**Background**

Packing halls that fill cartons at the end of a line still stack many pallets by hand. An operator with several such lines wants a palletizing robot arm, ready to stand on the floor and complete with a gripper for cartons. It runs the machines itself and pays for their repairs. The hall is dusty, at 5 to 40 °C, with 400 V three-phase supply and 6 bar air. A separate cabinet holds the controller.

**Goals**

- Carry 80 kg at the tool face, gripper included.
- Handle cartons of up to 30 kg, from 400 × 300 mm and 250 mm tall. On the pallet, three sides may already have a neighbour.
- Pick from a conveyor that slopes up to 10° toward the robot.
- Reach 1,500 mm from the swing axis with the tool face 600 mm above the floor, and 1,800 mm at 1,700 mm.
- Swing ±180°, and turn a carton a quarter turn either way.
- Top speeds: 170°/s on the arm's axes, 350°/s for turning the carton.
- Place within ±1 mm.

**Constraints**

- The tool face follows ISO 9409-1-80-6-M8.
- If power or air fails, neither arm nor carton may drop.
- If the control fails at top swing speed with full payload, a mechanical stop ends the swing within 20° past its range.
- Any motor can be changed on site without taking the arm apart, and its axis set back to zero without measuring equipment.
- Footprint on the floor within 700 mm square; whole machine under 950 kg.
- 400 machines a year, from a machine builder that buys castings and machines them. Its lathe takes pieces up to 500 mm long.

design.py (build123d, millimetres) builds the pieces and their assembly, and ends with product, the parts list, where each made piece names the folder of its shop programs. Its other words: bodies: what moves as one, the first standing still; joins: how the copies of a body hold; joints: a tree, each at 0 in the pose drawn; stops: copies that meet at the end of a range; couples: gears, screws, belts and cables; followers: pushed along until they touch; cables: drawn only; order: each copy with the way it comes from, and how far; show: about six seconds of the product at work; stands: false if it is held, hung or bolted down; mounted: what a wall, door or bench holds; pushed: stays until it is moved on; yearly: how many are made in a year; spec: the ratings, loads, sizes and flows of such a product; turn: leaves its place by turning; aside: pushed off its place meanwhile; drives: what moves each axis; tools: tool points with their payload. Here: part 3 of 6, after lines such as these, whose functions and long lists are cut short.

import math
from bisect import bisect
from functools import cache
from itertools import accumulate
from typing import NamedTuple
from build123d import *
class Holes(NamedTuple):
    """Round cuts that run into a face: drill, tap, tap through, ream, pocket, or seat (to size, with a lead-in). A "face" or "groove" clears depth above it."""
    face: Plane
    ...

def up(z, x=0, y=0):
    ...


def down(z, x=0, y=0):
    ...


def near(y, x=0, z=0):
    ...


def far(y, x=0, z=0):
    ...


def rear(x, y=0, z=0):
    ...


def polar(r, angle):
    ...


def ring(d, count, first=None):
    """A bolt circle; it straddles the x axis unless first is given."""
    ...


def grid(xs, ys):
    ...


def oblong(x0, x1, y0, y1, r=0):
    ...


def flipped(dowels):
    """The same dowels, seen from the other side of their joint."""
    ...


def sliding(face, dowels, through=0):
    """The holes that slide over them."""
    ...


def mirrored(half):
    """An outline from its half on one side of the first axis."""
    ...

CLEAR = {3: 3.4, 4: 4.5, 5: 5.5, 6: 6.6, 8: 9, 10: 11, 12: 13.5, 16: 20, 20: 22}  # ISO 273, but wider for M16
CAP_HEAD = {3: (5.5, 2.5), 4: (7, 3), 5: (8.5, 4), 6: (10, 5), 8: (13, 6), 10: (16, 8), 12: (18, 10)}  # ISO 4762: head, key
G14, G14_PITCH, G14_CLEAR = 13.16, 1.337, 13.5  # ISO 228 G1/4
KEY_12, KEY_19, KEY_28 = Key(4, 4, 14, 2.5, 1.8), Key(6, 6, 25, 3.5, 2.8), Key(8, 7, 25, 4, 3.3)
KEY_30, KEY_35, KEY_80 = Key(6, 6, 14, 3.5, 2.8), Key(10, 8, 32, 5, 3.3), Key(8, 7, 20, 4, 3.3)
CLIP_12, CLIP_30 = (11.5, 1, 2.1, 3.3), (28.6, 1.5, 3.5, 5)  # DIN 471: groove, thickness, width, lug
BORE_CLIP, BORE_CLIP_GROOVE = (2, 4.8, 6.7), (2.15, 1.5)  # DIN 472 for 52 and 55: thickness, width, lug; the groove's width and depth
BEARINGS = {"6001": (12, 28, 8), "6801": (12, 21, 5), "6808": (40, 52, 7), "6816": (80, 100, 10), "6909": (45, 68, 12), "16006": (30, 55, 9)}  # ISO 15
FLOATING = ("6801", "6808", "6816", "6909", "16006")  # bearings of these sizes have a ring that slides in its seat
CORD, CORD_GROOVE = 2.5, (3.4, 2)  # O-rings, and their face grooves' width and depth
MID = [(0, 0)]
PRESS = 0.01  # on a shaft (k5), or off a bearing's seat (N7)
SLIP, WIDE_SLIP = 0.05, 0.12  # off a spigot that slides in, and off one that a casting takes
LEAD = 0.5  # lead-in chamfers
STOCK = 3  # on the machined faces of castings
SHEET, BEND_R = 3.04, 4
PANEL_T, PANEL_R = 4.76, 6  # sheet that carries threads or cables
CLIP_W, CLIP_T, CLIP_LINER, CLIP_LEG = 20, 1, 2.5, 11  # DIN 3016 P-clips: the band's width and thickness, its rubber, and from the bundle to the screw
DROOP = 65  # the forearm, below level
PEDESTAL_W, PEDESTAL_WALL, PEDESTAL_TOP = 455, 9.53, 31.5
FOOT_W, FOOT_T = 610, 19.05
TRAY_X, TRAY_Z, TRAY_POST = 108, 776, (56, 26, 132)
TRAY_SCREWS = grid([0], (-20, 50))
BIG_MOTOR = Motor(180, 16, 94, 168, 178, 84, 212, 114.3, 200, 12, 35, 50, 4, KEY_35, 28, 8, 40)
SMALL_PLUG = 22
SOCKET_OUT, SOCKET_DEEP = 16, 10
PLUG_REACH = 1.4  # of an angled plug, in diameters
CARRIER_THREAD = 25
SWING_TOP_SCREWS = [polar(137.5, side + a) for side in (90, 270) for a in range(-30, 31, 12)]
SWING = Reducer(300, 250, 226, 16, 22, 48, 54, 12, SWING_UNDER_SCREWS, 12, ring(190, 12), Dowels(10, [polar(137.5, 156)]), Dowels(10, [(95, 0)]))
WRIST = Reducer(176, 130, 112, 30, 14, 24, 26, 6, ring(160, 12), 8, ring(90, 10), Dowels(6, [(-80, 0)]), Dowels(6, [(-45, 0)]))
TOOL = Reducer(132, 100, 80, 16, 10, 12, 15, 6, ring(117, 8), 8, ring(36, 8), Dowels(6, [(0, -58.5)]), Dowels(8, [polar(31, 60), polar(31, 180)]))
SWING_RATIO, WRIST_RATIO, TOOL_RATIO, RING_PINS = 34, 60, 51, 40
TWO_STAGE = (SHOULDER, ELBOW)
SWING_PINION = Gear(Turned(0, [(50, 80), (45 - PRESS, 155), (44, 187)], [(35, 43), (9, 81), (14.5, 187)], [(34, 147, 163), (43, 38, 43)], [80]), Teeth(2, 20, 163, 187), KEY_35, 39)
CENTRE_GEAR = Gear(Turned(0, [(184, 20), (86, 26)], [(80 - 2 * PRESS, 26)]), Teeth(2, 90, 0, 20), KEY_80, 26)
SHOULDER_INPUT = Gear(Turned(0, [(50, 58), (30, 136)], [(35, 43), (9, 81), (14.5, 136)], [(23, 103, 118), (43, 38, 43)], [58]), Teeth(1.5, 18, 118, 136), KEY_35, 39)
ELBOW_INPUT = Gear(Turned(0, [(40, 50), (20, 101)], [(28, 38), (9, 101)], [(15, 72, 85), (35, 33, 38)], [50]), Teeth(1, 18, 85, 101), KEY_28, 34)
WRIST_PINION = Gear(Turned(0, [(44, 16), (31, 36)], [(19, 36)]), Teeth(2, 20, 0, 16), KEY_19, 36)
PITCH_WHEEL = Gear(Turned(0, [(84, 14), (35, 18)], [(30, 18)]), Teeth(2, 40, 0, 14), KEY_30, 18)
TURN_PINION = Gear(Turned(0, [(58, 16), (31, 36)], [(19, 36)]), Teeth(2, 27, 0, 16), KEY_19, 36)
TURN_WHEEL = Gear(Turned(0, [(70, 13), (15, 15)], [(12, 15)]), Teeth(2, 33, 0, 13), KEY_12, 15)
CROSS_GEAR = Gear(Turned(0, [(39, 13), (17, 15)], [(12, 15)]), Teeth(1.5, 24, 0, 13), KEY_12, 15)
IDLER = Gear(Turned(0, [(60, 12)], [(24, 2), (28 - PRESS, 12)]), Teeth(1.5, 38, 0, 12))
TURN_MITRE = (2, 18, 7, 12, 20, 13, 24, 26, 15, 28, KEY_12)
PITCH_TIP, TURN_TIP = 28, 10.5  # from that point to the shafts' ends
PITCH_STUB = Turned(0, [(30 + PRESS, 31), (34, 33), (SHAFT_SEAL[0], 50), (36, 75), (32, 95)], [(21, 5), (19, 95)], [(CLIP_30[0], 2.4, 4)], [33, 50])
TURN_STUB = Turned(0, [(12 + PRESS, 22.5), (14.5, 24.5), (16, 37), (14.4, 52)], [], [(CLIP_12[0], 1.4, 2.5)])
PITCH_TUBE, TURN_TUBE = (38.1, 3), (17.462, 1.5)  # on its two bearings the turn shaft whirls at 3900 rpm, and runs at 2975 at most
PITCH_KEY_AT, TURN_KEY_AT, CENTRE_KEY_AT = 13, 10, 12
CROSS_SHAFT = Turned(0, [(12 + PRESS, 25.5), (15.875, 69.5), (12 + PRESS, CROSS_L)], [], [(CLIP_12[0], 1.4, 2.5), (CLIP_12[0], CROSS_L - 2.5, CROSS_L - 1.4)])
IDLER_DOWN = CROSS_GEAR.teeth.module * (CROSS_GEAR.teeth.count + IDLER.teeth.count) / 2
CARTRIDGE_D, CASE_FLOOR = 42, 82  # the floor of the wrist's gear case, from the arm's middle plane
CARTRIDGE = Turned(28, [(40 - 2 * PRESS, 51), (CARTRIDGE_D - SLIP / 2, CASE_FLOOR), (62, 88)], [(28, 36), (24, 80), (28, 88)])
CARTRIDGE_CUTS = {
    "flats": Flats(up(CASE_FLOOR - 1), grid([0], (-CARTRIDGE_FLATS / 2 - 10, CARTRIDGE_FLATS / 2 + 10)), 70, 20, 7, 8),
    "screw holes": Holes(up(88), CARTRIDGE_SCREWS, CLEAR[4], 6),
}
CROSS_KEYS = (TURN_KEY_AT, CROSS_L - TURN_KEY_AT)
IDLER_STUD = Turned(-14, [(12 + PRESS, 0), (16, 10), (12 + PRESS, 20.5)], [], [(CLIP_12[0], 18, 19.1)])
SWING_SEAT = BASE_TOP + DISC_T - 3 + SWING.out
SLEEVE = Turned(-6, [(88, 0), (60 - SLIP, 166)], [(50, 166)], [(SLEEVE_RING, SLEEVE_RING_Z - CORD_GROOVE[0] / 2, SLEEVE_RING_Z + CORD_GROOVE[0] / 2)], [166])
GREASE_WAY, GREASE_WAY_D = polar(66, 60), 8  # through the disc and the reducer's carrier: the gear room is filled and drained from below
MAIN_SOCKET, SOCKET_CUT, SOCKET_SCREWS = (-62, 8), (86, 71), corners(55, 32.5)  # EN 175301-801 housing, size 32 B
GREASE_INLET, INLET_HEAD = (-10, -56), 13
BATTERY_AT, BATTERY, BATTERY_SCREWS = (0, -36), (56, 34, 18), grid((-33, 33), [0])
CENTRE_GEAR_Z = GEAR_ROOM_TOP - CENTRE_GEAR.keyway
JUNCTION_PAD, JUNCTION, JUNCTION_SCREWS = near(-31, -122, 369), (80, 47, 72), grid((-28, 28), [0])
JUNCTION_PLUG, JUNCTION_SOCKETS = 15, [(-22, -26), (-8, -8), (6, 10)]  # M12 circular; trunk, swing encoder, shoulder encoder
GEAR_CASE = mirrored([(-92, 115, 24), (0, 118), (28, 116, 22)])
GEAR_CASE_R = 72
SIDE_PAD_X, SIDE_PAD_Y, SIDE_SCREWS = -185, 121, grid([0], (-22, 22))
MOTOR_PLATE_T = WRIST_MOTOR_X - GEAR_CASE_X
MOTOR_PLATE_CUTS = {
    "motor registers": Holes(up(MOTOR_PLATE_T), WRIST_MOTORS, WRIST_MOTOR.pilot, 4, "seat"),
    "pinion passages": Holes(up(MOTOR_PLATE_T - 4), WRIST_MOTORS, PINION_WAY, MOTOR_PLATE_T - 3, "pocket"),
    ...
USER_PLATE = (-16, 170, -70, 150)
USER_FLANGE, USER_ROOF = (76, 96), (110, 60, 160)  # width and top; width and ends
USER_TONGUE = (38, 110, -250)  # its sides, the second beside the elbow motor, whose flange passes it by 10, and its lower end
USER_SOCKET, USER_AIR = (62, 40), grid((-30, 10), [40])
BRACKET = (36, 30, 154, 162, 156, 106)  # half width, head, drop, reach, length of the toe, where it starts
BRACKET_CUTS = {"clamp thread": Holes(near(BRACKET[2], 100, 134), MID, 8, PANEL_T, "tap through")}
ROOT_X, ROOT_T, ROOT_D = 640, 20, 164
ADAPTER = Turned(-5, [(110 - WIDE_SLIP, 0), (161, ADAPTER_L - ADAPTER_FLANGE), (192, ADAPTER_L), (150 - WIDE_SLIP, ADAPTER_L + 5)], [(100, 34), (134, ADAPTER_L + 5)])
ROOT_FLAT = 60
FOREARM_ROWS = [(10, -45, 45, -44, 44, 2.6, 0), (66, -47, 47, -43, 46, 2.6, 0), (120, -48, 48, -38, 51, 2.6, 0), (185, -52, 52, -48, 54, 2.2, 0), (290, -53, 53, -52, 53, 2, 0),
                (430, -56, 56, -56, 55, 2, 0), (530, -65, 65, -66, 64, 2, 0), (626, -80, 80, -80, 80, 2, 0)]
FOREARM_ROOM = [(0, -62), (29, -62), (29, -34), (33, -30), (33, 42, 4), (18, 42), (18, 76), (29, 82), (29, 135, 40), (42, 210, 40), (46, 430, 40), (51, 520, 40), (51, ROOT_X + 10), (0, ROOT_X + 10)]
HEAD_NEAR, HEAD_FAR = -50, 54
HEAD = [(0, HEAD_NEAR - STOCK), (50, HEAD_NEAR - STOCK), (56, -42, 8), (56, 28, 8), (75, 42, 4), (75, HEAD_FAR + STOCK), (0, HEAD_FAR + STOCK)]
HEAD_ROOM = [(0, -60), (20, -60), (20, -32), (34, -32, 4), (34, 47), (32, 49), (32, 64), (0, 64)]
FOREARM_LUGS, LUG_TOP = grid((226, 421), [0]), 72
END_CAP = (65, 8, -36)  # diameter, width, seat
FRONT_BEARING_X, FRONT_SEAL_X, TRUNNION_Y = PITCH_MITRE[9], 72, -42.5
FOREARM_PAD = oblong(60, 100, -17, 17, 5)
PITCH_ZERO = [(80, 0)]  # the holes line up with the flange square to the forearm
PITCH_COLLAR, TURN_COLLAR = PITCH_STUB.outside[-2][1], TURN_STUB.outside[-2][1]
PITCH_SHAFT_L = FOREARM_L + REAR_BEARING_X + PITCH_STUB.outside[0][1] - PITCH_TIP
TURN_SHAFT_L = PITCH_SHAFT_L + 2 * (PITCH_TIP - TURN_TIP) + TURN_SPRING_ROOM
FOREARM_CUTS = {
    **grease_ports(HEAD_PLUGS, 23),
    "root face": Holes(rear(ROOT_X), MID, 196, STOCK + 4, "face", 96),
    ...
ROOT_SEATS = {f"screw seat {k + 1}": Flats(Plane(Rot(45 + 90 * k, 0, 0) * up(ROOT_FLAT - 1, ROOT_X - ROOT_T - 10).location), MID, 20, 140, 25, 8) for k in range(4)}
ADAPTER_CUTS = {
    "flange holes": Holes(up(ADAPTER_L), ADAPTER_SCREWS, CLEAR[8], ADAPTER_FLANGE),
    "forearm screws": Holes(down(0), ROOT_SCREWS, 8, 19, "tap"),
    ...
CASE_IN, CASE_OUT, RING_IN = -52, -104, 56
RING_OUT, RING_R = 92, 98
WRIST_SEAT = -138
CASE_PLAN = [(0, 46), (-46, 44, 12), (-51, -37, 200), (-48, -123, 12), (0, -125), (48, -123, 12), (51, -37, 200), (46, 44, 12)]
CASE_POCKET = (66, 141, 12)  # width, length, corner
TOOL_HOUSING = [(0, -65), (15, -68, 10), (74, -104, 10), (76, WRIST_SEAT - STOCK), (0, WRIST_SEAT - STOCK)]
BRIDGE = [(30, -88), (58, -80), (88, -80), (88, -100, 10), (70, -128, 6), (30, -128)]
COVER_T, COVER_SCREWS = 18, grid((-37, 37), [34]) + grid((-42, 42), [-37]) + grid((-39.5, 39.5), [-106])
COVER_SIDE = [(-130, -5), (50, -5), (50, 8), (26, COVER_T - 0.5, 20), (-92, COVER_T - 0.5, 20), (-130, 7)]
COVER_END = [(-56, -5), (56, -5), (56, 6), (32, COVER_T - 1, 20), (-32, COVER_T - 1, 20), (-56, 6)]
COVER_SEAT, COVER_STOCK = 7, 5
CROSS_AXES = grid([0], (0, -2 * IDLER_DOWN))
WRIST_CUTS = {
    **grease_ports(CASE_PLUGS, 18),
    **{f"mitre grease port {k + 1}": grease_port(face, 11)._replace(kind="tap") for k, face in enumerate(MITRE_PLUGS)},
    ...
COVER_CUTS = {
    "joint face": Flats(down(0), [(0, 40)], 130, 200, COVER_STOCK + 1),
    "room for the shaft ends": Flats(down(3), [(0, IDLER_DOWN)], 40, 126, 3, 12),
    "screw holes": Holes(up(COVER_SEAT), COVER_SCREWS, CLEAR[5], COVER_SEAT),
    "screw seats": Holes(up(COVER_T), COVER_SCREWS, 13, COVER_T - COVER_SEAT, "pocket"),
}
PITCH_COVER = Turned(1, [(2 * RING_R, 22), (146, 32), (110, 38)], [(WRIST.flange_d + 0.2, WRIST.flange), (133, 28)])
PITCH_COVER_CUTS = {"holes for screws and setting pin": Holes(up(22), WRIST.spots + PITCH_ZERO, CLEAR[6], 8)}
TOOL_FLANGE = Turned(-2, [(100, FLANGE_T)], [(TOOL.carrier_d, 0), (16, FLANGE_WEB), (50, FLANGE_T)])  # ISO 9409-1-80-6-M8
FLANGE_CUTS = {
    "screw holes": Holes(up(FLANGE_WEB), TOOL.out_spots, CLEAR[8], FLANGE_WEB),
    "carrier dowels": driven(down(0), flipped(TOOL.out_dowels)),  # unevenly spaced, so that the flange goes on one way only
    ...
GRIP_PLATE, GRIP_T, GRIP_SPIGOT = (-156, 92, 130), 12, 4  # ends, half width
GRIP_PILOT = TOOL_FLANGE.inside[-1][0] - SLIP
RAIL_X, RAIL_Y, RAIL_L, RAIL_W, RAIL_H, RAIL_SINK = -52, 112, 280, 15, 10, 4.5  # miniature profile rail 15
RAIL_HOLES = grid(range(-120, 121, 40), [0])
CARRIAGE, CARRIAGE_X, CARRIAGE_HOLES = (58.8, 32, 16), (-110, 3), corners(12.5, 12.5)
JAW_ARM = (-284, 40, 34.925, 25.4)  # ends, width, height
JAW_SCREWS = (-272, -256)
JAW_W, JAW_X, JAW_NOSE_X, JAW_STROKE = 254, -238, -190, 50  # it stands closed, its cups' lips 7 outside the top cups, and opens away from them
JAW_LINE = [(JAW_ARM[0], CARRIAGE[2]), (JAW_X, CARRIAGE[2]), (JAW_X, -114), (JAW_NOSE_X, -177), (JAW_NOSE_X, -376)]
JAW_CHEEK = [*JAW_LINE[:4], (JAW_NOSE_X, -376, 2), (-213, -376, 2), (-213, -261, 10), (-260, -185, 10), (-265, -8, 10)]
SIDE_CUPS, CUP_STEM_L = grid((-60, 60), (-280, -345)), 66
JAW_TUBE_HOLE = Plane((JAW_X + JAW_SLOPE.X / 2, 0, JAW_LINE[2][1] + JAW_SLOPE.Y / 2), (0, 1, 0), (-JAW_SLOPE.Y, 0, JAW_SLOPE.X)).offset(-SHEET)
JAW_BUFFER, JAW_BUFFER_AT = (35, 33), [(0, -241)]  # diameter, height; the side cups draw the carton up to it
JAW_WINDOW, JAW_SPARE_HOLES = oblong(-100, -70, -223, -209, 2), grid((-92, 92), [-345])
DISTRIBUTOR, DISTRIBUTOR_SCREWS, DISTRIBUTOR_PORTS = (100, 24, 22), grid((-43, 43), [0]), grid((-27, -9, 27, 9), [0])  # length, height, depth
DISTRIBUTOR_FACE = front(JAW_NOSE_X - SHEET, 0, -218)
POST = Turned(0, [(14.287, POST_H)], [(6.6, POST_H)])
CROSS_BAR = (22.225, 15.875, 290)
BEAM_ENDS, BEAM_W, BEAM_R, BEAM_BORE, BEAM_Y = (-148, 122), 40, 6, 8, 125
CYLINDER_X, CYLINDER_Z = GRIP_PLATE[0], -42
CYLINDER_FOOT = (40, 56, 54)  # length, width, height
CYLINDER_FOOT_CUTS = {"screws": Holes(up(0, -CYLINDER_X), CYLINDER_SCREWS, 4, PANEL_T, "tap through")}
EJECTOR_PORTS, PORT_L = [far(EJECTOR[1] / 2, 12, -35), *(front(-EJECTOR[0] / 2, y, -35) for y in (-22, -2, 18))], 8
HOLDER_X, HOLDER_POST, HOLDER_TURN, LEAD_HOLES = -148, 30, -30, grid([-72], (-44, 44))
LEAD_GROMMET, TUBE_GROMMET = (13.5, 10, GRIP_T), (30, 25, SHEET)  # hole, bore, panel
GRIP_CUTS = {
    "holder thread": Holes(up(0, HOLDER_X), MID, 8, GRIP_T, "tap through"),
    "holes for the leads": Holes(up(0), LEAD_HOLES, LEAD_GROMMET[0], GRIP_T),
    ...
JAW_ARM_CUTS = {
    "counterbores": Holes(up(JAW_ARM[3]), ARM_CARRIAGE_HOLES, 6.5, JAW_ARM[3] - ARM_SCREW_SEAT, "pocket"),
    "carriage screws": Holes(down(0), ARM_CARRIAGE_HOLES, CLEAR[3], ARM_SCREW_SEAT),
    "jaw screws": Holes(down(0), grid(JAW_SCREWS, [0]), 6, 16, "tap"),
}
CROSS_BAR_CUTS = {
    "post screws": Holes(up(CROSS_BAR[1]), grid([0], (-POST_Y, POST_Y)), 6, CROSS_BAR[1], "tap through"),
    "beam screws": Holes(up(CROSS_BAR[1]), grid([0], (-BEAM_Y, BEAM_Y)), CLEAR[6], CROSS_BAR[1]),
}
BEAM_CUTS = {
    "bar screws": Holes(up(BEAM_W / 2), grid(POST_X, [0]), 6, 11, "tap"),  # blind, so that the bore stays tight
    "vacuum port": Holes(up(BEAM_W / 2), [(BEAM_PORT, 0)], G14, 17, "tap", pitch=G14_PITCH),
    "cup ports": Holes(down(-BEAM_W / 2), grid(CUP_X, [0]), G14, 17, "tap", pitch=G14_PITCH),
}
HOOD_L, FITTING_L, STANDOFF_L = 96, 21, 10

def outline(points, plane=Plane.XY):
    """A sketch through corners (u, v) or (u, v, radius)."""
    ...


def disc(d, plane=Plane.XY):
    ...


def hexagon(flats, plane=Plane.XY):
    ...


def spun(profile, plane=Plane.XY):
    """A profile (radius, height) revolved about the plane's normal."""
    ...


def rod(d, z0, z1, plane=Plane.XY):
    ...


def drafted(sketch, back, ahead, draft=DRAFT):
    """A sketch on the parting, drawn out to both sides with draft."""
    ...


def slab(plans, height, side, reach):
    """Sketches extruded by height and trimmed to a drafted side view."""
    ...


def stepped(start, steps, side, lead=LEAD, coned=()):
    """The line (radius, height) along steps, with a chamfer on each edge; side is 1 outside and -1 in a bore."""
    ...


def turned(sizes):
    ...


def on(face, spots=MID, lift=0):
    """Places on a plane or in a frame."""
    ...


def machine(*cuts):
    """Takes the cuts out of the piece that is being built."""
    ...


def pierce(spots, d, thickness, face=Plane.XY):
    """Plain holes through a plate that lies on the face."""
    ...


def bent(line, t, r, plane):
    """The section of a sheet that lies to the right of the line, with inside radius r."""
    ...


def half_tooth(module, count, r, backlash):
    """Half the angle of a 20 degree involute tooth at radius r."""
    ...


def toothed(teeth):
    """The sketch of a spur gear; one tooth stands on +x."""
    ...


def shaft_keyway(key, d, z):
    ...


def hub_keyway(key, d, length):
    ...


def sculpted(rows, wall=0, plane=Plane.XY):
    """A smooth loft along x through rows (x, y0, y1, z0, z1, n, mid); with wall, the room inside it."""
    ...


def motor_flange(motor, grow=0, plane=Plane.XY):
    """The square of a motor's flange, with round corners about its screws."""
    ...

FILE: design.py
def make_motor_plate():
    with BuildPart() as plate:
        with BuildSketch() as plan:
            add(outline(GEAR_CASE))
            Circle(GEAR_CASE_R)
            fillet([v for v in plan.vertices() if abs(math.hypot(v.X, v.Y) - GEAR_CASE_R) < 0.01 and abs(v.Y) > 1], 10)
        extrude(amount=MOTOR_PLATE_T)
        machine(*MOTOR_PLATE_CUTS.values())
    return plate.part


def make_user_plate():
    """It carries the user socket and the air unions, and its roof keeps the harness off the wrist motors."""
    (x0, x1, y0, y1), (out, high), (roof, roof0, roof1) = USER_PLATE, USER_FLANGE, USER_ROOF
    edge, (tongue0, tongue1, low) = 4 * PANEL_T, USER_TONGUE
    with BuildPart() as plate:
        extrude(outline([(x0, -36, 6), (tongue0, y0, 10), (tongue0, low, 8), (tongue1, low, 8), (tongue1, y0, 8), (x1 - edge, y0), (x1 - edge, high), (roof1 - edge, high, 3), (roof1 - edge, y1 - edge), (roof0, y1 - edge), (roof0, 100, 10), (x0, 36, 6)]), PANEL_T)
        extrude(bent([(x1 - edge, PANEL_T), (x1, PANEL_T), (x1, out)], PANEL_T, PANEL_R, near(high)), high - y0)
        extrude(bent([(y1 - edge, PANEL_T), (y1, PANEL_T), (y1, -roof)], PANEL_T, PANEL_R, rear(roof0)), roof1 - edge - roof0)
        pierce(SIDE_SCREWS, CLEAR[8], PANEL_T)
        pierce([USER_SOCKET], 20.5, PANEL_T, rear(x1))
        pierce(USER_AIR, G14_CLEAR, PANEL_T, rear(x1))
    return plate.part


def make_harness_bracket():
    half, head, drop, reach, toe, knee = BRACKET
    with BuildPart() as bracket:
        extrude(bent([(-head, PANEL_T), (drop, PANEL_T), (drop, knee)], PANEL_T, PANEL_R, Plane.YZ), half, both=True)
        extrude(outline([(-half, knee - 10), (half, knee - 10), (half, knee, 6), (toe, knee, 6), (toe, reach, 6), (-half, reach, 6)], near(drop + PANEL_T)), PANEL_T)
        pierce([polar(v, 90 - DROOP) for _, v in SIDE_SCREWS], CLEAR[8], PANEL_T)
        machine(*BRACKET_CUTS.values())
    return bracket.part


# ---------------------------------------------------------------- forearm

def make_forearm_adapter():
    with BuildPart() as adapter:
        add(turned(ADAPTER))
        machine(*ADAPTER_CUTS.values())
    return adapter.part


@cache
def forearm_skin():
    back = ROOT_X - ROOT_T
    with BuildPart() as flat:  # four of them give the root screws room
        extrude(outline(oblong(400, ROOT_X, ROOT_FLAT, 100), Plane.XZ), 70, both=True)
    with BuildPart() as lug:
        loft([outline(oblong(-30, 30, -22, 22, 14), up(46)), outline(oblong(-12, 12, -14, 14, 6), up(LUG_TOP + STOCK))])
    with BuildPart() as skin:
        add(sculpted(FOREARM_ROWS))
        add([Rot(turn, 0, 0) * flat.part for turn in range(45, 360, 90)], mode=Mode.SUBTRACT)
        add(spun([(0, back - 14), (ROOT_D / 2, back - 1), (ROOT_D / 2, ROOT_X + STOCK), (0, ROOT_X + STOCK)], rear(0)))
        add(spun(HEAD, far(0)))
        extrude(outline(FOREARM_PAD, near(HEAD_NEAR + 10)), 10, taper=10)
        extrude(disc(24, far(HEAD_FAR - 12, *PITCH_ZERO[0])), 12, taper=10)
        with Locations(FOREARM_LUGS):
            add(lug.part)
    return skin.part


@cache
def forearm_room():
    with BuildPart() as room:
        add([spun(FOREARM_ROOM, rear(0)), spun(HEAD_ROOM, far(0))])
    return room.part


def make_forearm():
    with BuildPart() as forearm:
        add(forearm_skin())
        add(forearm_room(), mode=Mode.SUBTRACT)
        machine(*ROOT_SEATS.values(), *FOREARM_CUTS.values())
    return forearm.part


def make_pitch_stub():
    with BuildPart() as stub:
        add(turned(PITCH_STUB))
        shaft_keyway(KEY_30, 30, PITCH_KEY_AT)
    return stub.part


def make_turn_stub():
    with BuildPart() as stub:
        add(turned(TURN_STUB))
        shaft_keyway(KEY_12, 12, TURN_KEY_AT)
    return stub.part


def tube(d, wall, length):
    with BuildPart() as piece:
        with BuildSketch():
            Circle(d / 2)
            Circle(d / 2 - wall, mode=Mode.SUBTRACT)
        extrude(amount=length)
    return piece.part


def make_pitch_tube():
    return tube(*PITCH_TUBE, PITCH_SHAFT_L - 2 * PITCH_COLLAR)


def make_turn_tube():
    return tube(*TURN_TUBE, TURN_SHAFT_L - 2 * TURN_COLLAR)


# ---------------------------------------------------------------- spur gears

def spur_gear(sizes):
    teeth = sizes.teeth
    with BuildPart() as gear:
        extrude(toothed(teeth), teeth.end - teeth.start)
        add([rod(400, z0, z1) for z0, z1 in ((0, teeth.start), (teeth.end, sizes.blank.outside[-1][1])) if z1 > z0])
        add(turned(sizes.blank), mode=Mode.INTERSECT)
        if sizes.key:
            hub_keyway(sizes.key, sizes.blank.inside[0][0], sizes.keyway)
    return gear.part


def make_swing_pinion():
    return spur_gear(SWING_PINION)


def make_centre_gear():
    return spur_gear(CENTRE_GEAR)


def make_shoulder_input_gear():
    return spur_gear(SHOULDER_INPUT)


def make_elbow_input_gear():
    return spur_gear(ELBOW_INPUT)


def make_wrist_pinion():
    return spur_gear(WRIST_PINION)


def make_turn_pinion():
    return spur_gear(TURN_PINION)


def make_pitch_wheel():
    return spur_gear(PITCH_WHEEL)


def make_turn_wheel():
    return spur_gear(TURN_WHEEL)


def make_cross_gear():
    return spur_gear(CROSS_GEAR)


def make_idler_gear():
    return spur_gear(IDLER)


# ---------------------------------------------------------------- wrist

@cache
def wrist_body_skin():
    parting = Plane.YZ
    with BuildPart() as skin:
        add(spun(TOOL_HOUSING))
        add(slab([outline(CASE_PLAN, Plane.XZ)], 120, outline(oblong(CASE_OUT - STOCK - 1, CASE_IN, -140, 60), parting), 60))
        add(slab([disc(2 * RING_R, far(0))], 120, outline(oblong(RING_IN, RING_OUT + STOCK + 2, -120, 120), parting), 110))
        add(rod(54, 10, 60, near(0, *CROSS_AXES[1])))
        add(drafted(outline(BRIDGE, parting), 40, 40, 2))
    return skin.part


@cache
def wrist_body_room():
    w, length, r = CASE_POCKET
    with BuildPart() as room:
        add(rod(WRIST.case_d - 2 * STOCK, RING_IN - 2, RING_OUT + 10, far(0)))
        add(rod(TOOL.case_d - 2 * STOCK, WRIST_SEAT - 10, WRIST_SEAT + TOOL.pilot - 2))
        extrude(outline(oblong(STOCK - w / 2, w / 2 - STOCK, STOCK - length / 2, length / 2 - STOCK, r), near(-CASE_FLOOR - STOCK, 0, -IDLER_DOWN)), 30)
    return room.part


def make_wrist_body():
    with BuildPart() as wrist:
        add(wrist_body_skin())
        add(wrist_body_room(), mode=Mode.SUBTRACT)
        machine(*WRIST_CUTS.values())
    return wrist.part


@cache
def gear_cover_skin():
    with BuildPart() as skin:
        extrude(outline(CASE_PLAN, up(-COVER_STOCK)), COVER_T + COVER_STOCK, taper=3)
        extrude(outline(COVER_SIDE, Plane.YZ), 60, both=True, mode=Mode.INTERSECT)
        extrude(outline(COVER_END, Plane.XZ), 140, both=True, mode=Mode.INTERSECT)
    return skin.part


def make_gear_cover():
    with BuildPart() as cover:
        add(gear_cover_skin())
        machine(*COVER_CUTS.values())
    return cover.part


def make_pitch_cover():
    with BuildPart() as cover:
        add(turned(PITCH_COVER))
        machine(*PITCH_COVER_CUTS.values())
    return cover.part


def make_bearing_cartridge():
    """It carries a cross shaft; the upper one is the wrist's trunnion too."""
    with BuildPart() as cartridge:
        add(turned(CARTRIDGE))
        machine(*CARTRIDGE_CUTS.values())
    return cartridge.part


def make_cross_shaft():
    with BuildPart() as shaft:
        add(turned(CROSS_SHAFT))
        for z in CROSS_KEYS:
            shaft_keyway(KEY_12, 12, z)
    return shaft.part

def make_idler_stud():
    return turned(IDLER_STUD)


def make_tool_flange():
    with BuildPart() as flange:
        add(turned(TOOL_FLANGE))
        machine(*FLANGE_CUTS.values())
    return flange.part


# ---------------------------------------------------------------- gripper

def make_gripper_plate():
    x0, x1, half = GRIP_PLATE
    with BuildPart() as plate:
        extrude(outline(oblong(x0, x1, -half, half, 5)), -GRIP_T)
        add(rod(GRIP_PILOT, 0, GRIP_SPIGOT))
        chamfer(plate.faces().sort_by(Axis.Z)[-1].edges(), LEAD)
        machine(*GRIP_CUTS.values())
    return plate.part


def make_gripper_post():
    return turned(POST)


def make_cross_bar():
    w, h, length = CROSS_BAR
    with BuildPart() as bar:
        extrude(outline(oblong(-w / 2, w / 2, -length / 2, length / 2)), h)
        machine(*CROSS_BAR_CUTS.values())
    return bar.part


def make_vacuum_beam():
    """An extrusion whose bore leads the vacuum to the cups."""
    with BuildPart() as beam:
        with BuildSketch(rear(BEAM_ENDS[0])):
            RectangleRounded(BEAM_W, BEAM_W, BEAM_R)
            Circle(BEAM_BORE / 2, mode=Mode.SUBTRACT)
        extrude(amount=BEAM_ENDS[1] - BEAM_ENDS[0])
        machine(*BEAM_CUTS.values())
    return beam.part


def make_jaw_arm():
    x0, x1, w, h = JAW_ARM
    with BuildPart() as arm:
        extrude(outline(oblong(x0, x1, -w / 2, w / 2)), h)
        machine(*JAW_ARM_CUTS.values())
    return arm.part


def make_jaw_face():
    with BuildPart() as jaw:
        extrude(bent(JAW_LINE, SHEET, BEND_R, Plane.XZ), JAW_W / 2, both=True)
        pierce(grid(JAW_SCREWS, (-RAIL_Y, RAIL_Y)), CLEAR[6], SHEET, down(CARRIAGE[2]))
        pierce([(0, CYLINDER_Z)], CLEAR[10], SHEET, rear(JAW_X - SHEET))
        pierce(SIDE_CUPS, G14_CLEAR, SHEET, rear(JAW_NOSE_X - SHEET))
        pierce(MID, TUBE_GROMMET[0], SHEET, JAW_TUBE_HOLE)
        pierce(JAW_BUFFER_AT + JAW_SPARE_HOLES, CLEAR[8], SHEET, rear(JAW_NOSE_X - SHEET))
        pierce(DISTRIBUTOR_SCREWS, CLEAR[4], SHEET, DISTRIBUTOR_FACE.offset(-SHEET))
        extrude(outline(JAW_WINDOW, rear(JAW_NOSE_X)), -SHEET, mode=Mode.SUBTRACT)
    return jaw.part


def make_jaw_cheek():
    with BuildPart() as cheek:
        extrude(outline(JAW_CHEEK), SHEET)
    return cheek.part


def make_cylinder_foot():
    length, w, high = CYLINDER_FOOT
    with BuildPart() as foot:
        extrude(bent([(length, -PANEL_T), (0, -PANEL_T), (0, -high)], PANEL_T, PANEL_R, Plane.XZ), w / 2, both=True)
        pierce([(0, CYLINDER_Z + GRIP_T)], 22.5, PANEL_T, rear(-PANEL_T))
        machine(*CYLINDER_FOOT_CUTS.values())
    return foot.part


# ---------------------------------------------------------------- standard parts

@cache
def cap_screw(d, length, washer=0):
    """ISO 4762; washer is the diameter of a captive one."""
    head, key = CAP_HEAD[d]
    lift = 1.6 * bool(washer)
    with BuildPart() as screw:
        revolve(outline([(0, -length), (d / 2 - 0.1 * d, -length), (d / 2, 0.1 * d - length), (d / 2, 0), (head / 2, 0), (head / 2, lift + 0.9 * d), (head / 2 - 0.1 * d, lift + d), (0, lift + d)], Plane.XZ), Axis.Z)
        if washer:
            add(rod(washer, 0, lift))
        extrude(hexagon(key, up(lift + d)), -0.55 * d, mode=Mode.SUBTRACT)
    return screw.part


def hex_head(flats, z0, z1):
    with BuildPart() as head:
        extrude(hexagon(flats, up(z0)), z1 - z0)
        add(spun([(0, z0), (0.6 * flats, z0), (0.6 * flats, z1 - 0.07 * flats), (0.48 * flats, z1), (0, z1)]), mode=Mode.INTERSECT)
    return head.part


def hex_bolt(d, length, flats, high):
    with BuildPart() as bolt:
        add([hex_head(flats, 0, high), rod(d, -length, 0)])
        chamfer(bolt.faces().sort_by(Axis.Z)[0].edges(), 0.6)
    return bolt.part


def nut(d, flats, high):
    with BuildPart() as piece:
        add(hex_head(flats, 0, high))
        pierce(MID, d, high)
    return piece.part


def make_anchor():
    """Stud, washer and nut in one, without the length that is bonded into the floor"""
    with BuildPart() as anchor:
        add([rod(16, -FOOT_T, 62), rod(34, 0, 3), hex_head(24, 3, 17)])
        chamfer(anchor.faces().sort_by(Axis.Z)[-1].edges(), 1.5)
    return anchor.part


def dowel(d, length):
    with BuildPart() as pin:
        add(rod(d, -length / 2, length / 2))
        chamfer(pin.edges().filter_by(GeomType.CIRCLE), d / 10)
    return pin.part


def make_sleeve_bush():
    """It keeps the leads off the sleeve's rim."""
    r = SLEEVE.inside[0][0] / 2 + 2 * PRESS
    with BuildPart() as bush:
        add(spun([(r - 1, -12), (r, -12), (r, 0), (r + 4, 0), (r + 4, 4, 1), (r - 1, 4, 3.5)]))
    return bush.part


def make_grease_plug():
    with BuildPart() as plug:
        add(rod(10, -8, 0))
        chamfer(plug.edges().filter_by(GeomType.CIRCLE), 0.6)
        extrude(hexagon(5), -4, mode=Mode.SUBTRACT)
    return plug.part


def make_breather():
    with BuildPart() as cap:
        add(spun([(0, -14), (8, -14), (8, 0), (22, 0), (22, 14), (25, 15), (25, 24, 3), (0, 24)]))
        extrude(hexagon(8, up(24)), -6, mode=Mode.SUBTRACT)
    return cap.part


@cache
def parallel_key(key):
    with BuildPart() as piece:
        with BuildSketch():
            SlotOverall(key.length, key.w)
        extrude(amount=key.h)
    return piece.part


def circlip(groove, t, width, lug):
    r = groove / 2
    with BuildPart() as clip:
        with BuildSketch():
            with Locations((0, 0.2 * width)):
                Circle(r + 0.8 * width)
            with Locations([(side * lug, -r - 0.2 * lug) for side in (-1, 1)]):
                Circle(0.55 * lug)
                Circle(0.2 * lug, mode=Mode.SUBTRACT)
            Circle(r, mode=Mode.SUBTRACT)
            Rectangle(lug, r + 2 * lug, align=(Align.CENTER, Align.MAX), mode=Mode.SUBTRACT)
        extrude(amount=t)
    return clip.part


def bore_circlip(groove):
    r, (t, width, lug) = groove.d / 2, BORE_CLIP
    with BuildPart() as clip:
        with BuildSketch():
            Circle(r)
            with Locations((0, -0.2 * width)):
                Circle(r - 0.8 * width, mode=Mode.SUBTRACT)
            with Locations([polar(r - 0.55 * lug, 270 + side * 16) for side in (-1, 1)]):
                Circle(0.45 * lug)
                Circle(0.19 * lug, mode=Mode.SUBTRACT)
            Rectangle(lug, 2 * r, align=(Align.CENTER, Align.MAX), mode=Mode.SUBTRACT)
        extrude(amount=t)
    return clip.part


def bearing_ring(name, inner):
    bore, outside, width = BEARINGS[name]
    section = outside - bore
    track = bore + 0.32 * section
    d0, d1 = (bore, track) if inner else (track + 0.04 * section, outside)
    with BuildPart() as piece:
        revolve(outline(oblong(d0 / 2, d1 / 2, 0, width), Plane.XZ), Axis.Z)
        chamfer(piece.edges().filter_by(GeomType.CIRCLE).group_by(SortBy.RADIUS)[0 if inner else -1], 0.3)
        if name in FLOATING:
            with Locations((0, 0, width / 2)):
                Torus(track / 2, (0.11 if inner else 0.13) * section, mode=Mode.ADD if inner else Mode.SUBTRACT)
    return piece.part


@cache
def shaft_seal(d, outside, w):
    """Its open side and lip face +z."""
    r, h = d / 2, (outside - d) / 2
    case = [(0.93, 0), (1, 0.1), (1, 0.9), (0.93, 1), (0.76, 1), (0.72, 0.95), (0.72, 0.28)]
    lip = [(0.3, 0.28), (0.25, 0.42), (0.3, 0.56), (0.36, 0.8), (0.3, 0.95), (0.23, 0.95), (0, 0.72), (0.205, 0.28), (0.22, 0)]
    with BuildPart() as seal:
        revolve(outline([(r + a * h, b * w) for a, b in case] + [(r + a * w, b * w) for a, b in lip], Plane.XZ), Axis.Z)
    return seal.part


def wave_spring(bore, outside, t, room):
    rise = (room - t) / 2
    rims = [Edge.make_spline([(*polar(d / 2, a), rise + (rise + 0.1) * math.cos(math.radians(3 * a))) for a in range(0, 360, 10)], periodic=True, parameters=list(range(37))) for d in (bore, outside)]
    with BuildPart() as spring:
        add(Solid.extrude(Face.make_surface_from_curves(*rims), (0, 0, t)))
    return spring.part


def make_end_cap():
    d, w, _ = END_CAP
    with BuildPart() as cap:
        add(spun([(d / 2 - 3, 0), (d / 2 - 0.6, 0), (d / 2, 1), (d / 2, w, 0.8), (0, w), (0, w - 2), (d / 2 - 3, w - 2)]))
    return cap.part


def grommet(hole, bore, panel):
    """The panel lies on z = 0."""
    r, lip = hole / 2, 2
    with BuildPart() as piece:
        add(spun([(bore / 2, -lip, 1.5), (r + lip, -lip, 1), (r + lip, 0), (r, 0), (r, panel), (r + lip, panel), (r + lip, panel + lip, 1), (bore / 2, panel + lip, 1.5)]))
    return piece.part


def o_ring(bore):
    with BuildPart() as seal:
        Torus((bore + CORD) / 2, CORD / 2)
    return seal.part


def o_ring_groove(bore, z0):
    r, (w, deep) = (bore + CORD) / 2, CORD_GROOVE
    return spun(oblong(r - w / 2, r + w / 2, z0, z0 + deep))


def mitre_gear(module, count, face, bore, dish, web, hub, hub_end, boss, end, key):
    """Straight teeth on 45 degree cones whose tip is the origin; one tooth stands on +x."""
    lean = math.sqrt(0.5)
    heel = module * count / 2
    toe = 1 - face * lean / heel
    cone = lambda rise, scale=1: (scale * (heel + rise * lean), scale * (heel - rise * lean))
    flank = [(cone(rise * module), 180 / count - half_tooth(module, count / lean, heel / lean + rise * module, 0.08 * module) / lean) for rise in (-1.25, -0.6, 0, 0.6, 1.3)]
    gap = [Vector(*polar(r, side * a), z) for side in (1, -1) for (r, z), a in flank[::side]]
    room = Solid.make_loft([Wire.make_polygon([p * scale for p in gap]) for scale in (toe - 0.05, 1.05)], ruled=True)
    nose, back = cone(-1.5 * module, toe), cone(-3 * module)
    with BuildPart() as gear:
        revolve(outline([(bore / 2, web), (dish / 2, web), nose, cone(module, toe), cone(module), back, (hub / 2, back[1]), (hub / 2, hub_end), (boss / 2, hub_end), (boss / 2, end), (bore / 2, end)], Plane.XZ), Axis.Z)
        add([Rot(0, 0, (k + 0.5) * 360 / count) * room for k in range(count)], mode=Mode.SUBTRACT)
        hub_keyway(key, bore, end)
    return gear.part


# ---------------------------------------------------------------- servo motors: the flange's face is z = 0, the shaft points to -z

@cache
def motor_stator(m):
    half, notch, rotor = m.flange / 2 - 3, polar(m.circle / 2, 45)[0] - 1.1 * m.screw, 0.5 * m.flange
    with BuildPart() as stator:
        with BuildSketch(up(m.plate)):
            Rectangle(2 * half - 6, 2 * half - 6)
            with PolarLocations(half - 4, 4):
                with Locations((0, notch - 6), (0, 6 - notch), (0, 0)):
                    Rectangle(8, 8)
            with PolarLocations(0, 4):
                add(outline(oblong(notch, m.flange, notch, m.flange, m.screw)), mode=Mode.SUBTRACT)
        extrude(amount=m.frame - m.plate)
        extrude(motor_flange(m), m.plate)
        add(rod(m.pilot - SLIP, -3, 0))
        add([rod(m.shaft_d + 5 + SLIP, -3, m.plate), rod(rotor + 1, m.plate, m.frame)], mode=Mode.SUBTRACT)
        pierce(ring(m.circle, 4), CLEAR[m.screw], m.plate)
    return stator.part


@cache
def motor_rotor(m):
    """Shaft, magnet core, brake disc and encoder disc."""
    with BuildPart() as rotor:
        add([rod(m.shaft_d, -m.shaft, 0), rod(m.shaft_d + 5, -m.shoulder, m.brake), rod(0.5 * m.flange, m.plate + SLIP, m.frame - SLIP)])
        add([rod(0.7 * m.brake_d, m.frame + 16, m.frame + 22), rod(10, m.brake, m.brake + 12), rod(0.55 * m.cap_d, m.brake + 10, m.brake + 12)])
        shaft_keyway(m.key, m.shaft_d, -m.key_at)
        add(rod(m.tip, -m.shaft, 21 - m.shaft), mode=Mode.SUBTRACT)
    return rotor.part


def power_socket(m):
    return Plane((m.brake_d / 2 + SOCKET_OUT, 0, m.frame + m.plug / 2 + 3), (0, 0, -1), (1, 0, 0))


def encoder_socket(m):
    return Plane((m.cap_d / 2 + SOCKET_OUT, 0, (m.brake + m.cap) / 2), (0, 0, -1), (1, 0, 0))


@cache
def motor_brake(m):
    """The finned end bell, with the power socket on its terminal box."""
    r = m.brake_d / 2
    with BuildPart() as bell:
        add(spun([(0, m.frame), (r, m.frame), (r, m.brake, 8), (0, m.brake)]))
        if m is BIG_MOTOR:
            with BuildSketch(up(m.brake - 34)):
                with Locations([Rot(0, 0, side * a) * Pos(r, 0) for side in (1, -1) for a in range(58, 123, 8)]):
                    Rectangle(12, 6)
            extrude(amount=34, mode=Mode.SUBTRACT)
            with BuildSketch(up(m.brake - 6)):
                with GridLocations(11, 112, 9, 2):
                    Rectangle(5.5, 72)
                Circle(r - 9, mode=Mode.INTERSECT)
                Circle(m.cap_d / 2 + 4, mode=Mode.SUBTRACT)
            extrude(amount=6, mode=Mode.SUBTRACT)
            extrude(outline(oblong(-22, 22, -27, 27, 4), power_socket(m).offset(-SOCKET_OUT - 10)), 16)
            tie_bolts = Holes(up(m.brake), ring(m.brake_d - 12, 4), 15, 8)
            machine(tie_bolts)
            add([place * cap_screw(6, 10) for place in on(tie_bolts.face, tie_bolts.spots, -tie_bolts.depth)])
        add(rod(m.plug, -SOCKET_OUT - 10, 0, power_socket(m)))
        add([rod(m.plug - 8, -SOCKET_DEEP, 0, power_socket(m)), rod(m.shaft_d + 5 + SLIP, m.frame, m.brake), rod(0.7 * m.brake_d + 2, m.frame + 15.7, m.frame + 22.3)], mode=Mode.SUBTRACT)
    return bell.part


@cache
def motor_encoder(m):
    with BuildPart() as cap:
        with BuildSketch(up(m.brake)):
            Circle(m.cap_d / 2)
            add(outline(oblong(0, m.cap_d / 2 + SOCKET_OUT, -19, 19, 4)))
        extrude(amount=m.cap - m.brake)
        chamfer(cap.faces().sort_by(Axis.Z)[-1].edges(), 2)
        add([rod(0.6 * m.cap_d, m.brake, m.brake + 18), rod(SMALL_PLUG - 8, -SOCKET_DEEP, 0, encoder_socket(m))], mode=Mode.SUBTRACT)
    return cap.part


@cache
def angled_plug(d, spigot=0):
    """A keyed plug whose lead leaves along +x, d above its socket."""
    with BuildPart() as plug:
        add([rod(spigot or d - 8, -SOCKET_DEEP, 0), rod(d, 0, 0.35 * d), spun([(0, 0), (0.43 * d, 0), (0.43 * d, 1.45 * d, 0.3 * d), (0, 1.45 * d)])])
        add(spun([(0, 0), (0.36 * d, 0), (0.36 * d, 0.6 * d), (0.46 * d, 0.6 * d), (0.46 * d, 0.95 * d), (0.33 * d, 0.95 * d), (0.25 * d, PLUG_REACH * d), (0, PLUG_REACH * d)], rear(0, 0, d)))
    return plug.part


# ---------------------------------------------------------------- cycloidal reducers: the output faces +z

def main_bearings(r, play):
    return [rod((r.case_d + r.carrier_d) / 2 + 2 * play, z - 4 - play, z + 4 + play) for z in (8 - r.pilot, r.case - 8)]


def reducer_case(r):
    with BuildPart() as case:
        add(spun([(0, -r.pilot), *stepped(-r.pilot, [(r.case_d - SLIP, 0), (r.flange_d, r.flange), (r.case_d, r.case)], 1), (0, r.case)]))
        add([rod(r.carrier_d + SLIP, -r.pilot, r.case), *main_bearings(r, SLIP), o_ring_groove(r.case_d + 1, 0)], mode=Mode.SUBTRACT)
        pierce(r.spots + PITCH_ZERO * (r is WRIST), CLEAR[r.screw], r.flange)
        machine(sliding(up(r.flange), r.dowels, r.flange))
        if r is SWING:
            pierce(SWING_TOP_SCREWS, r.screw, r.flange)
        if r in TWO_STAGE:
            add([rod(r.pin, 0, 2 * r.disc, up(0, *spot)) for spot in ring(r.carrier_d, RING_PINS, 0)])
    return case.part


def carrier_blank(r, start=None):
    with BuildPart() as carrier:
        add(rod(r.carrier_d - SLIP, start or -r.pilot, r.out))
        chamfer(carrier.edges().filter_by(GeomType.CIRCLE), LEAD)
        add(main_bearings(r, 0))
        machine(sliding(down(start), flipped(r.out_dowels)) if start else sliding(up(r.out), r.out_dowels))
    return carrier.part


def planet_spots(teeth, sun):
    return ring(teeth.module * (teeth.count + sun.teeth.count), 3, 0)


def carrier_posts(r):
    """Where the three posts that join the carrier's flanges stand, and their diameter."""
    return ring(0.58 * r.carrier_d, 3), 0.22 * r.carrier_d


def crank_carrier(r, teeth, sun):
    """Its three crank gears lie in pockets of the output face, between the screws."""
    spots, gear_d, (posts, post_d) = planet_spots(teeth, sun), teeth.module * (teeth.count + 2), carrier_posts(r)
    with BuildPart() as carrier:
        add(carrier_blank(r))
        add([o_ring_groove(r.carrier_d - 10, r.out - CORD_GROOVE[1]), rod(r.case_d, -SLIP, 2 * r.disc + SLIP)], mode=Mode.SUBTRACT)
        add([rod(post_d, -SLIP, 2 * r.disc + SLIP, up(0, *spot)) for spot in posts])
        machine(Holes(up(r.out), spots, gear_d + 2, r.out - teeth.start + SLIP), Holes(up(r.out), spots, gear_d / 4 + SLIP, r.out + r.pilot),
                Holes(up(r.out), MID, sun.blank.outside[0][0] + 4, r.out + r.pilot), Holes(up(r.out), r.out_spots, r.out_screw, CARRIER_THREAD))
    return carrier.part


def crank_gear(r, teeth):
    gear_d = teeth.module * (teeth.count + 2)
    with BuildPart() as crank:
        add([rod(gear_d / 4, 2 - r.pilot, teeth.start), rod(gear_d / 3, 0, r.disc, up(0, r.throw)), rod(gear_d / 3, r.disc, 2 * r.disc, up(0, -r.throw))])
        extrude(toothed(teeth), teeth.end - teeth.start)
    return crank.part


def cycloid_disc(r, teeth, sun):
    """It has one lobe fewer than the case has pins. The lobes stand a quarter pitch off the holes, so the second disc is the first turned over."""
    lobes, (posts, post_d), rim = RING_PINS - 1, carrier_posts(r), []
    for k in range(10 * lobes):
        turn = 36 * k / lobes
        pin, crank = Vector(polar(r.carrier_d / 2, turn)), Vector(polar(r.throw, RING_PINS * turn))
        rim.append((pin - crank - (pin - crank * RING_PINS).normalized() * (r.pin / 2 + SLIP)).rotate(Axis.Z, 90 / lobes))
    with BuildPart() as wheel:
        extrude(Face(Wire([Edge.make_spline(rim, periodic=True)])), r.disc - 1, (0, 0, 1))
        pierce(planet_spots(teeth, sun), teeth.module * (teeth.count + 2) / 3 + SLIP, r.disc)
        pierce(posts, post_d + 3 * r.throw, r.disc)
        pierce(MID, sun.blank.outside[0][0] + 6, r.disc)
    return wheel.part


def make_swing_carrier():
    with BuildPart() as carrier:
        add(carrier_blank(SWING))
        add([rod(60, -SWING.pilot, SWING.out), rod(86 + SLIP, -SWING.pilot, 20 + SLIP), rod(97, -SLIP, 10 + SLIP)], mode=Mode.SUBTRACT)
        machine(Holes(up(SWING.out), SWING.out_spots, SWING.out_screw, CARRIER_THREAD), Holes(down(-SWING.pilot), [GREASE_WAY], GREASE_WAY_D, SWING.pilot + SWING.out))
    return carrier.part


def make_swing_input():
    """The reducer's hollow input; z = 0 is the centre gear's shoulder."""
    low = SWING_SEAT - CENTRE_GEAR_Z
    with BuildPart() as shaft:
        add([rod(86, low - 20, 0), rod(96, low - 10, low), rod(80 + PRESS, 0, CENTRE_GEAR.keyway + BEARINGS["6816"][2])])
        add(rod(64, low - 20, 50), mode=Mode.SUBTRACT)
        shaft_keyway(KEY_80, 80, CENTRE_KEY_AT)
    return shaft.part


def make_pitch_carrier():
    """It is screwed to the forearm, and the case turns with the wrist."""
    start = HEAD_FAR - RING_OUT
    with BuildPart() as carrier:
        add([carrier_blank(WRIST, start), rod(70 - SLIP, start - 3, start)])
        add([rod(36 + SLIP, start - 3, 15 + SLIP), rod(45, -20 - SLIP, SLIP)], mode=Mode.SUBTRACT)
        machine(Holes(up(WRIST.out), WRIST.out_spots, CLEAR[8], WRIST.out - start), Holes(up(WRIST.out), WRIST.out_spots, 14, 8))
    return carrier.part


def make_pitch_input():
    """z = 0 is the wrist centre."""
    with BuildPart() as shaft:
        add([rod(30 + PRESS, PITCH_TIP, FRONT_BEARING_X), rod(36, FRONT_BEARING_X, RING_OUT + 15), rod(44, RING_OUT - 20, RING_OUT)])
        add(spun(oblong(CLIP_30[0] / 2, 20, *PITCH_STUB.grooves[0][1:]), up(PITCH_TIP)), mode=Mode.SUBTRACT)
        shaft_keyway(KEY_30, 30, PITCH_TIP + PITCH_KEY_AT)
    return shaft.part


def make_tool_carrier():
    with BuildPart() as carrier:
        add(carrier_blank(TOOL))
        add([rod(16 + SLIP, -TOOL.pilot, -2 + SLIP), rod(23, -12 - SLIP, -6 + SLIP)], mode=Mode.SUBTRACT)
        machine(Holes(up(TOOL.out), TOOL.out_spots, TOOL.out_screw, 13))
    return carrier.part


def make_tool_input():
    """z = 0 lies on the lower cross shaft's axis."""
    seat = -WRIST_SEAT - 2 * IDLER_DOWN
    with BuildPart() as shaft:
        add([rod(12 + PRESS, TURN_TIP, TURN_MITRE[9]), rod(16, TURN_MITRE[9], seat - 2), rod(22, seat - 12, seat - 6)])
        add(spun(oblong(CLIP_12[0] / 2, 10, *TURN_STUB.grooves[0][1:]), up(TURN_TIP)), mode=Mode.SUBTRACT)
        shaft_keyway(KEY_12, 12, TURN_TIP + TURN_KEY_AT)
    return shaft.part


# ---------------------------------------------------------------- electric and pneumatic fittings

def make_main_socket():
    """The panel housing of a heavy-duty connector, with its two frames of four modules."""
    with BuildPart() as socket:
        extrude(outline(oblong(-62, 62, -45, 45, 5)), 4)
        extrude(outline(oblong(-46, 46, -40, 40, 5)), 22)
        extrude(outline(oblong(-42, 42, -34.5, 34.5, 3)), -16)
        extrude(outline(oblong(-41, 41, -35, 35, 3), up(12)), 10, mode=Mode.SUBTRACT)
        pierce(SOCKET_SCREWS, CLEAR[5], 4)
    return socket.part


def make_main_hood():
    with BuildPart() as hood:
        extrude(outline(oblong(-41, 41, -35, 35, 3), up(12)), 10)
        loft([outline(oblong(-47, 47, -41, 41, 5), up(22)), outline(oblong(-47, 47, -41, 41, 5), up(40)), outline(oblong(-36, 36, -28, 28, 8), up(66))], ruled=True)
        add([hex_head(50, 66, 82), rod(46, 82, HOOD_L)])
    return hood.part


def make_user_socket():
    with BuildPart() as socket:
        add([rod(20, -24, 0), hex_head(27, 0, 5), spun([(0, 5), (13, 5), (13, 28), (8, 42), (0, 42)])])
    return socket.part


def push_fitting(thread, union=False):
    """G1/4 for 8 mm tube; a bulkhead union takes a tube at both ends."""
    with BuildPart() as fitting:
        add([rod(G14, -thread, 0), hex_head(17, 0, 5.5), rod(13.8, 5.5, 18.5), rod(12, 18.5, FITTING_L)])
        add([rod(6, -thread, FITTING_L), rod(8.2, 3, FITTING_L), *([rod(8.2, -thread, -3)] if union else [])], mode=Mode.SUBTRACT)
    return fitting.part


def make_grease_union():
    """A bulkhead union that takes the tube inside, and a plug or a grease nipple outside."""
    with BuildPart() as union:
        add([rod(G14, -FITTING_L, 0), hex_head(17, 0, INLET_HEAD)])
        add([rod(8.2, -FITTING_L, -3), rod(6, -3, 2), rod(10, 2, INLET_HEAD)], mode=Mode.SUBTRACT)
    return union.part


def make_cup_nut():
    """A long push-in fitting with a G1/4 inside thread."""
    with BuildPart() as fitting:
        add([hex_head(17, 0, 12), rod(13.8, 12, CUP_STEM_L - 2), rod(12, CUP_STEM_L - 2, CUP_STEM_L)])
        add([rod(G14, 0, 10), rod(6, 10, CUP_STEM_L), rod(8.2, CUP_STEM_L - 16, CUP_STEM_L)], mode=Mode.SUBTRACT)
    return fitting.part


def push_in_ports(places):
    """Collets for 8 mm tube, on the unit that is being built."""
    add([place * rod(13.8, -4, PORT_L) for place in places])
    add([place * rod(8.2, PORT_L - 16, PORT_L) for place in places], mode=Mode.SUBTRACT)


def make_distributor():
    length, high, deep = DISTRIBUTOR
    with BuildPart() as block:
        extrude(outline(oblong(-length / 2, length / 2, -high / 2, high / 2, 3)), deep)
        push_in_ports(on(up(deep), DISTRIBUTOR_PORTS) + on(near(-high / 2, 0, deep / 2)))
        add(rod(10, -32, 32, rear(0, 0, deep / 2)), mode=Mode.SUBTRACT)
        machine(Holes(down(0), DISTRIBUTOR_SCREWS, 4, 10))
    return block.part


def make_jaw_buffer():
    d, high = JAW_BUFFER
    with BuildPart() as buffer:
        add(spun([(0, 0), (d / 2, 0), (d / 2, high, 4), (0, high)]))
        machine(Holes(down(0), MID, 8, 10))
    return buffer.part


def make_cup_fitting():
    with BuildPart() as fitting:
        extrude(hexagon(17), -6)
        add([rod(G14, 0, 9.5), rod(11, -14, -6)])
        add(rod(6, -14, 9.5), mode=Mode.SUBTRACT)
    return fitting.part


def bellows_cup(d, high):
    wall, neck, fold = 2.8, 8.3, (high - 8) / 1.6
    outside = [(neck, -6), (neck, -14), (0.44 * d, -14 - 0.4 * fold), (0.44 * d, -14 - 0.6 * fold), (neck + 0.14 * d, -14 - fold), (d / 2, -6 - high)]
    with BuildPart() as cup:
        revolve(outline(outside + [(r - (wall if r == neck else 2 * wall), z) for r, z in outside[::-1]], Plane.XZ), Axis.Z)
    return cup.part


def make_holder(d, rise):
    """A hinged clip for conduit, on an M8 stud; the conduit runs along x."""
    centre = rear(0, 0, rise)
    with BuildPart() as clip:
        add([rod(d + 11, -11, 11, centre), rod(8, -10, 0)])
        extrude(outline(oblong(-11, 11, -13, 13)), 10)
        add(rod(d + 1, -11, 11, centre), mode=Mode.SUBTRACT)
    return clip.part


def clip_axis(d):
    """The middle of the bundle in a P-clip, which runs along x."""
    return rear(0, 0, d / 2 + CLIP_LINER + CLIP_T)


def clip_band(d):
    """As its screw has drawn it shut, both legs flat on each other."""
    screw = d / 2 + CLIP_LEG
    with BuildPart() as band:
        extrude(outline([(CLIP_W / 2, 0), (CLIP_W / 2, screw + 10, 8), (-CLIP_W / 2, screw + 10, 8), (-CLIP_W / 2, 0)]), 2 * CLIP_T)
        extrude(disc(d + 2 * (CLIP_LINER + CLIP_T), clip_axis(d)), CLIP_W / 2, both=True)
        extrude(disc(d + 2 * CLIP_LINER, clip_axis(d)), CLIP_W / 2, both=True, mode=Mode.SUBTRACT)
        pierce([(0, screw)], 8.4, 2 * CLIP_T)
    return band.part


def clip_liner(d):
    with BuildPart() as liner:
        add(spun([(d / 2, -CLIP_W / 2, 1.5), (d / 2 + CLIP_LINER, -CLIP_W / 2), (d / 2 + CLIP_LINER, CLIP_W / 2), (d / 2, CLIP_W / 2, 1.5)], clip_axis(d)))
    return liner.part


def make_earth_lug():
    with BuildPart() as lug:
        extrude(outline(oblong(-12, 6, -6, 6, 5)), 1)
        add(rod(7, -22, -9, rear(0, 0, 3.6)))
        pierce(MID, 6.4, 1)
    return lug.part


def make_holder_post():
    with BuildPart() as post:
        extrude(hexagon(13), HOLDER_POST)
        add(rod(8, -10, 0))
        machine(Holes(up(HOLDER_POST), MID, 8, 13))
    return post.part


def make_junction_box():
    w, deep, h = JUNCTION
    with BuildPart() as box:
        extrude(outline([(-w / 2, -h / 2, 7), (w / 2, -h / 2, 7), (w / 2, h / 2 - 14, 7), (0, h / 2, 7), (-w / 2, h / 2, 7)]), deep)
        machine(Holes(up(deep), JUNCTION_SCREWS, 15, deep - 6), Holes(up(6), JUNCTION_SCREWS, CLEAR[8], 6), Holes(up(deep), JUNCTION_SOCKETS, JUNCTION_PLUG - 6, SOCKET_DEEP))
    return box.part


def make_battery_pack():
    w, deep, h = BATTERY
    with BuildPart() as pack:
        extrude(outline(oblong(-w / 2, w / 2, -deep / 2, deep / 2, 3)), h)
        extrude(outline(oblong(-38, 38, -6, 6, 3)), 5)
        pierce(BATTERY_SCREWS, 3, 5)
    return pack.part


def make_standoff():
    with BuildPart() as standoff:
        extrude(hexagon(5.5), STANDOFF_L)
        pierce(MID, 3, STANDOFF_L)
    return standoff.part


def make_tray_cap():
    w, deep, high = TRAY_POST
    with BuildPart() as cap:
        extrude(outline([(-w / 2 - 1, 0), (w / 2 + 1, 0), (w / 2 + 1, 20, 3), (8, 17, 6), (-8, 17, 6), (-w / 2 - 1, 20, 3)], up(0, 0, high / 2)), deep + 2)
        add(rod(20 + SLIP, -8, 0, far(high / 2, 0, deep / 2)))
    return cap.part


def make_wire_tray():
    """It runs on to the fence, and is drawn only along the pedestal"""
    (w, deep, high), x0, x1 = TRAY_POST, -PEDESTAL_W / 2 - TRAY_X, 80
    with BuildPart() as tray:
        extrude(outline(oblong(-w / 2, w / 2, 0, deep, 3), Plane.XZ), high / 2, both=True)
        pierce(TRAY_SCREWS, CLEAR[8], deep)
        machine(*(Holes(end, MID, 20, 9) for end in (far(high / 2, 0, deep / 2), near(-high / 2, 0, deep / 2))))
        add([rod(4, x0, x1, rear(0, y, z)) for y, z in ((-62, deep + 14), (-62, deep + 54), (-24, deep + 66), (14, deep + 66))])
        for x in range(-300, 80, 75):
            extrude(bent([(17, deep + 64), (-60, deep + 64), (-60, deep + 3), (-34, deep + 3)], 4, 4, rear(x)), 1.5, both=True)
    return tray.part


def rail_section(length, play):
    w, waist = RAIL_W / 2 + play, 6.3 + play
    with BuildPart() as bar:
        extrude(outline([(u, v) for v, u in mirrored([(-play, w), (4.5, w), (5.8, waist), (6.8, waist), (8, w), (RAIL_H + play, w)])], Plane.YZ), length / 2, both=True)
    return bar.part


def make_rail():
    with BuildPart() as rail:
        add(rail_section(RAIL_L, 0))
        machine(Holes(up(RAIL_H), RAIL_HOLES, 6, RAIL_SINK), Holes(up(RAIL_H), RAIL_HOLES, 3.5, RAIL_H))
    return rail.part


def make_carriage():
    length, w, high = CARRIAGE
    with BuildPart() as carriage:
        extrude(outline(oblong(-21.7, 21.7, -w / 2, w / 2), up(4)), high - 4)
        extrude(outline(oblong(-length / 2, length / 2, 0.5 - w / 2, w / 2 - 0.5), up(4)), high - 4.6)
        add(rail_section(length, SLIP), mode=Mode.SUBTRACT)
        machine(Holes(up(high), CARRIAGE_HOLES, 3, 4.5))
    return carriage.part
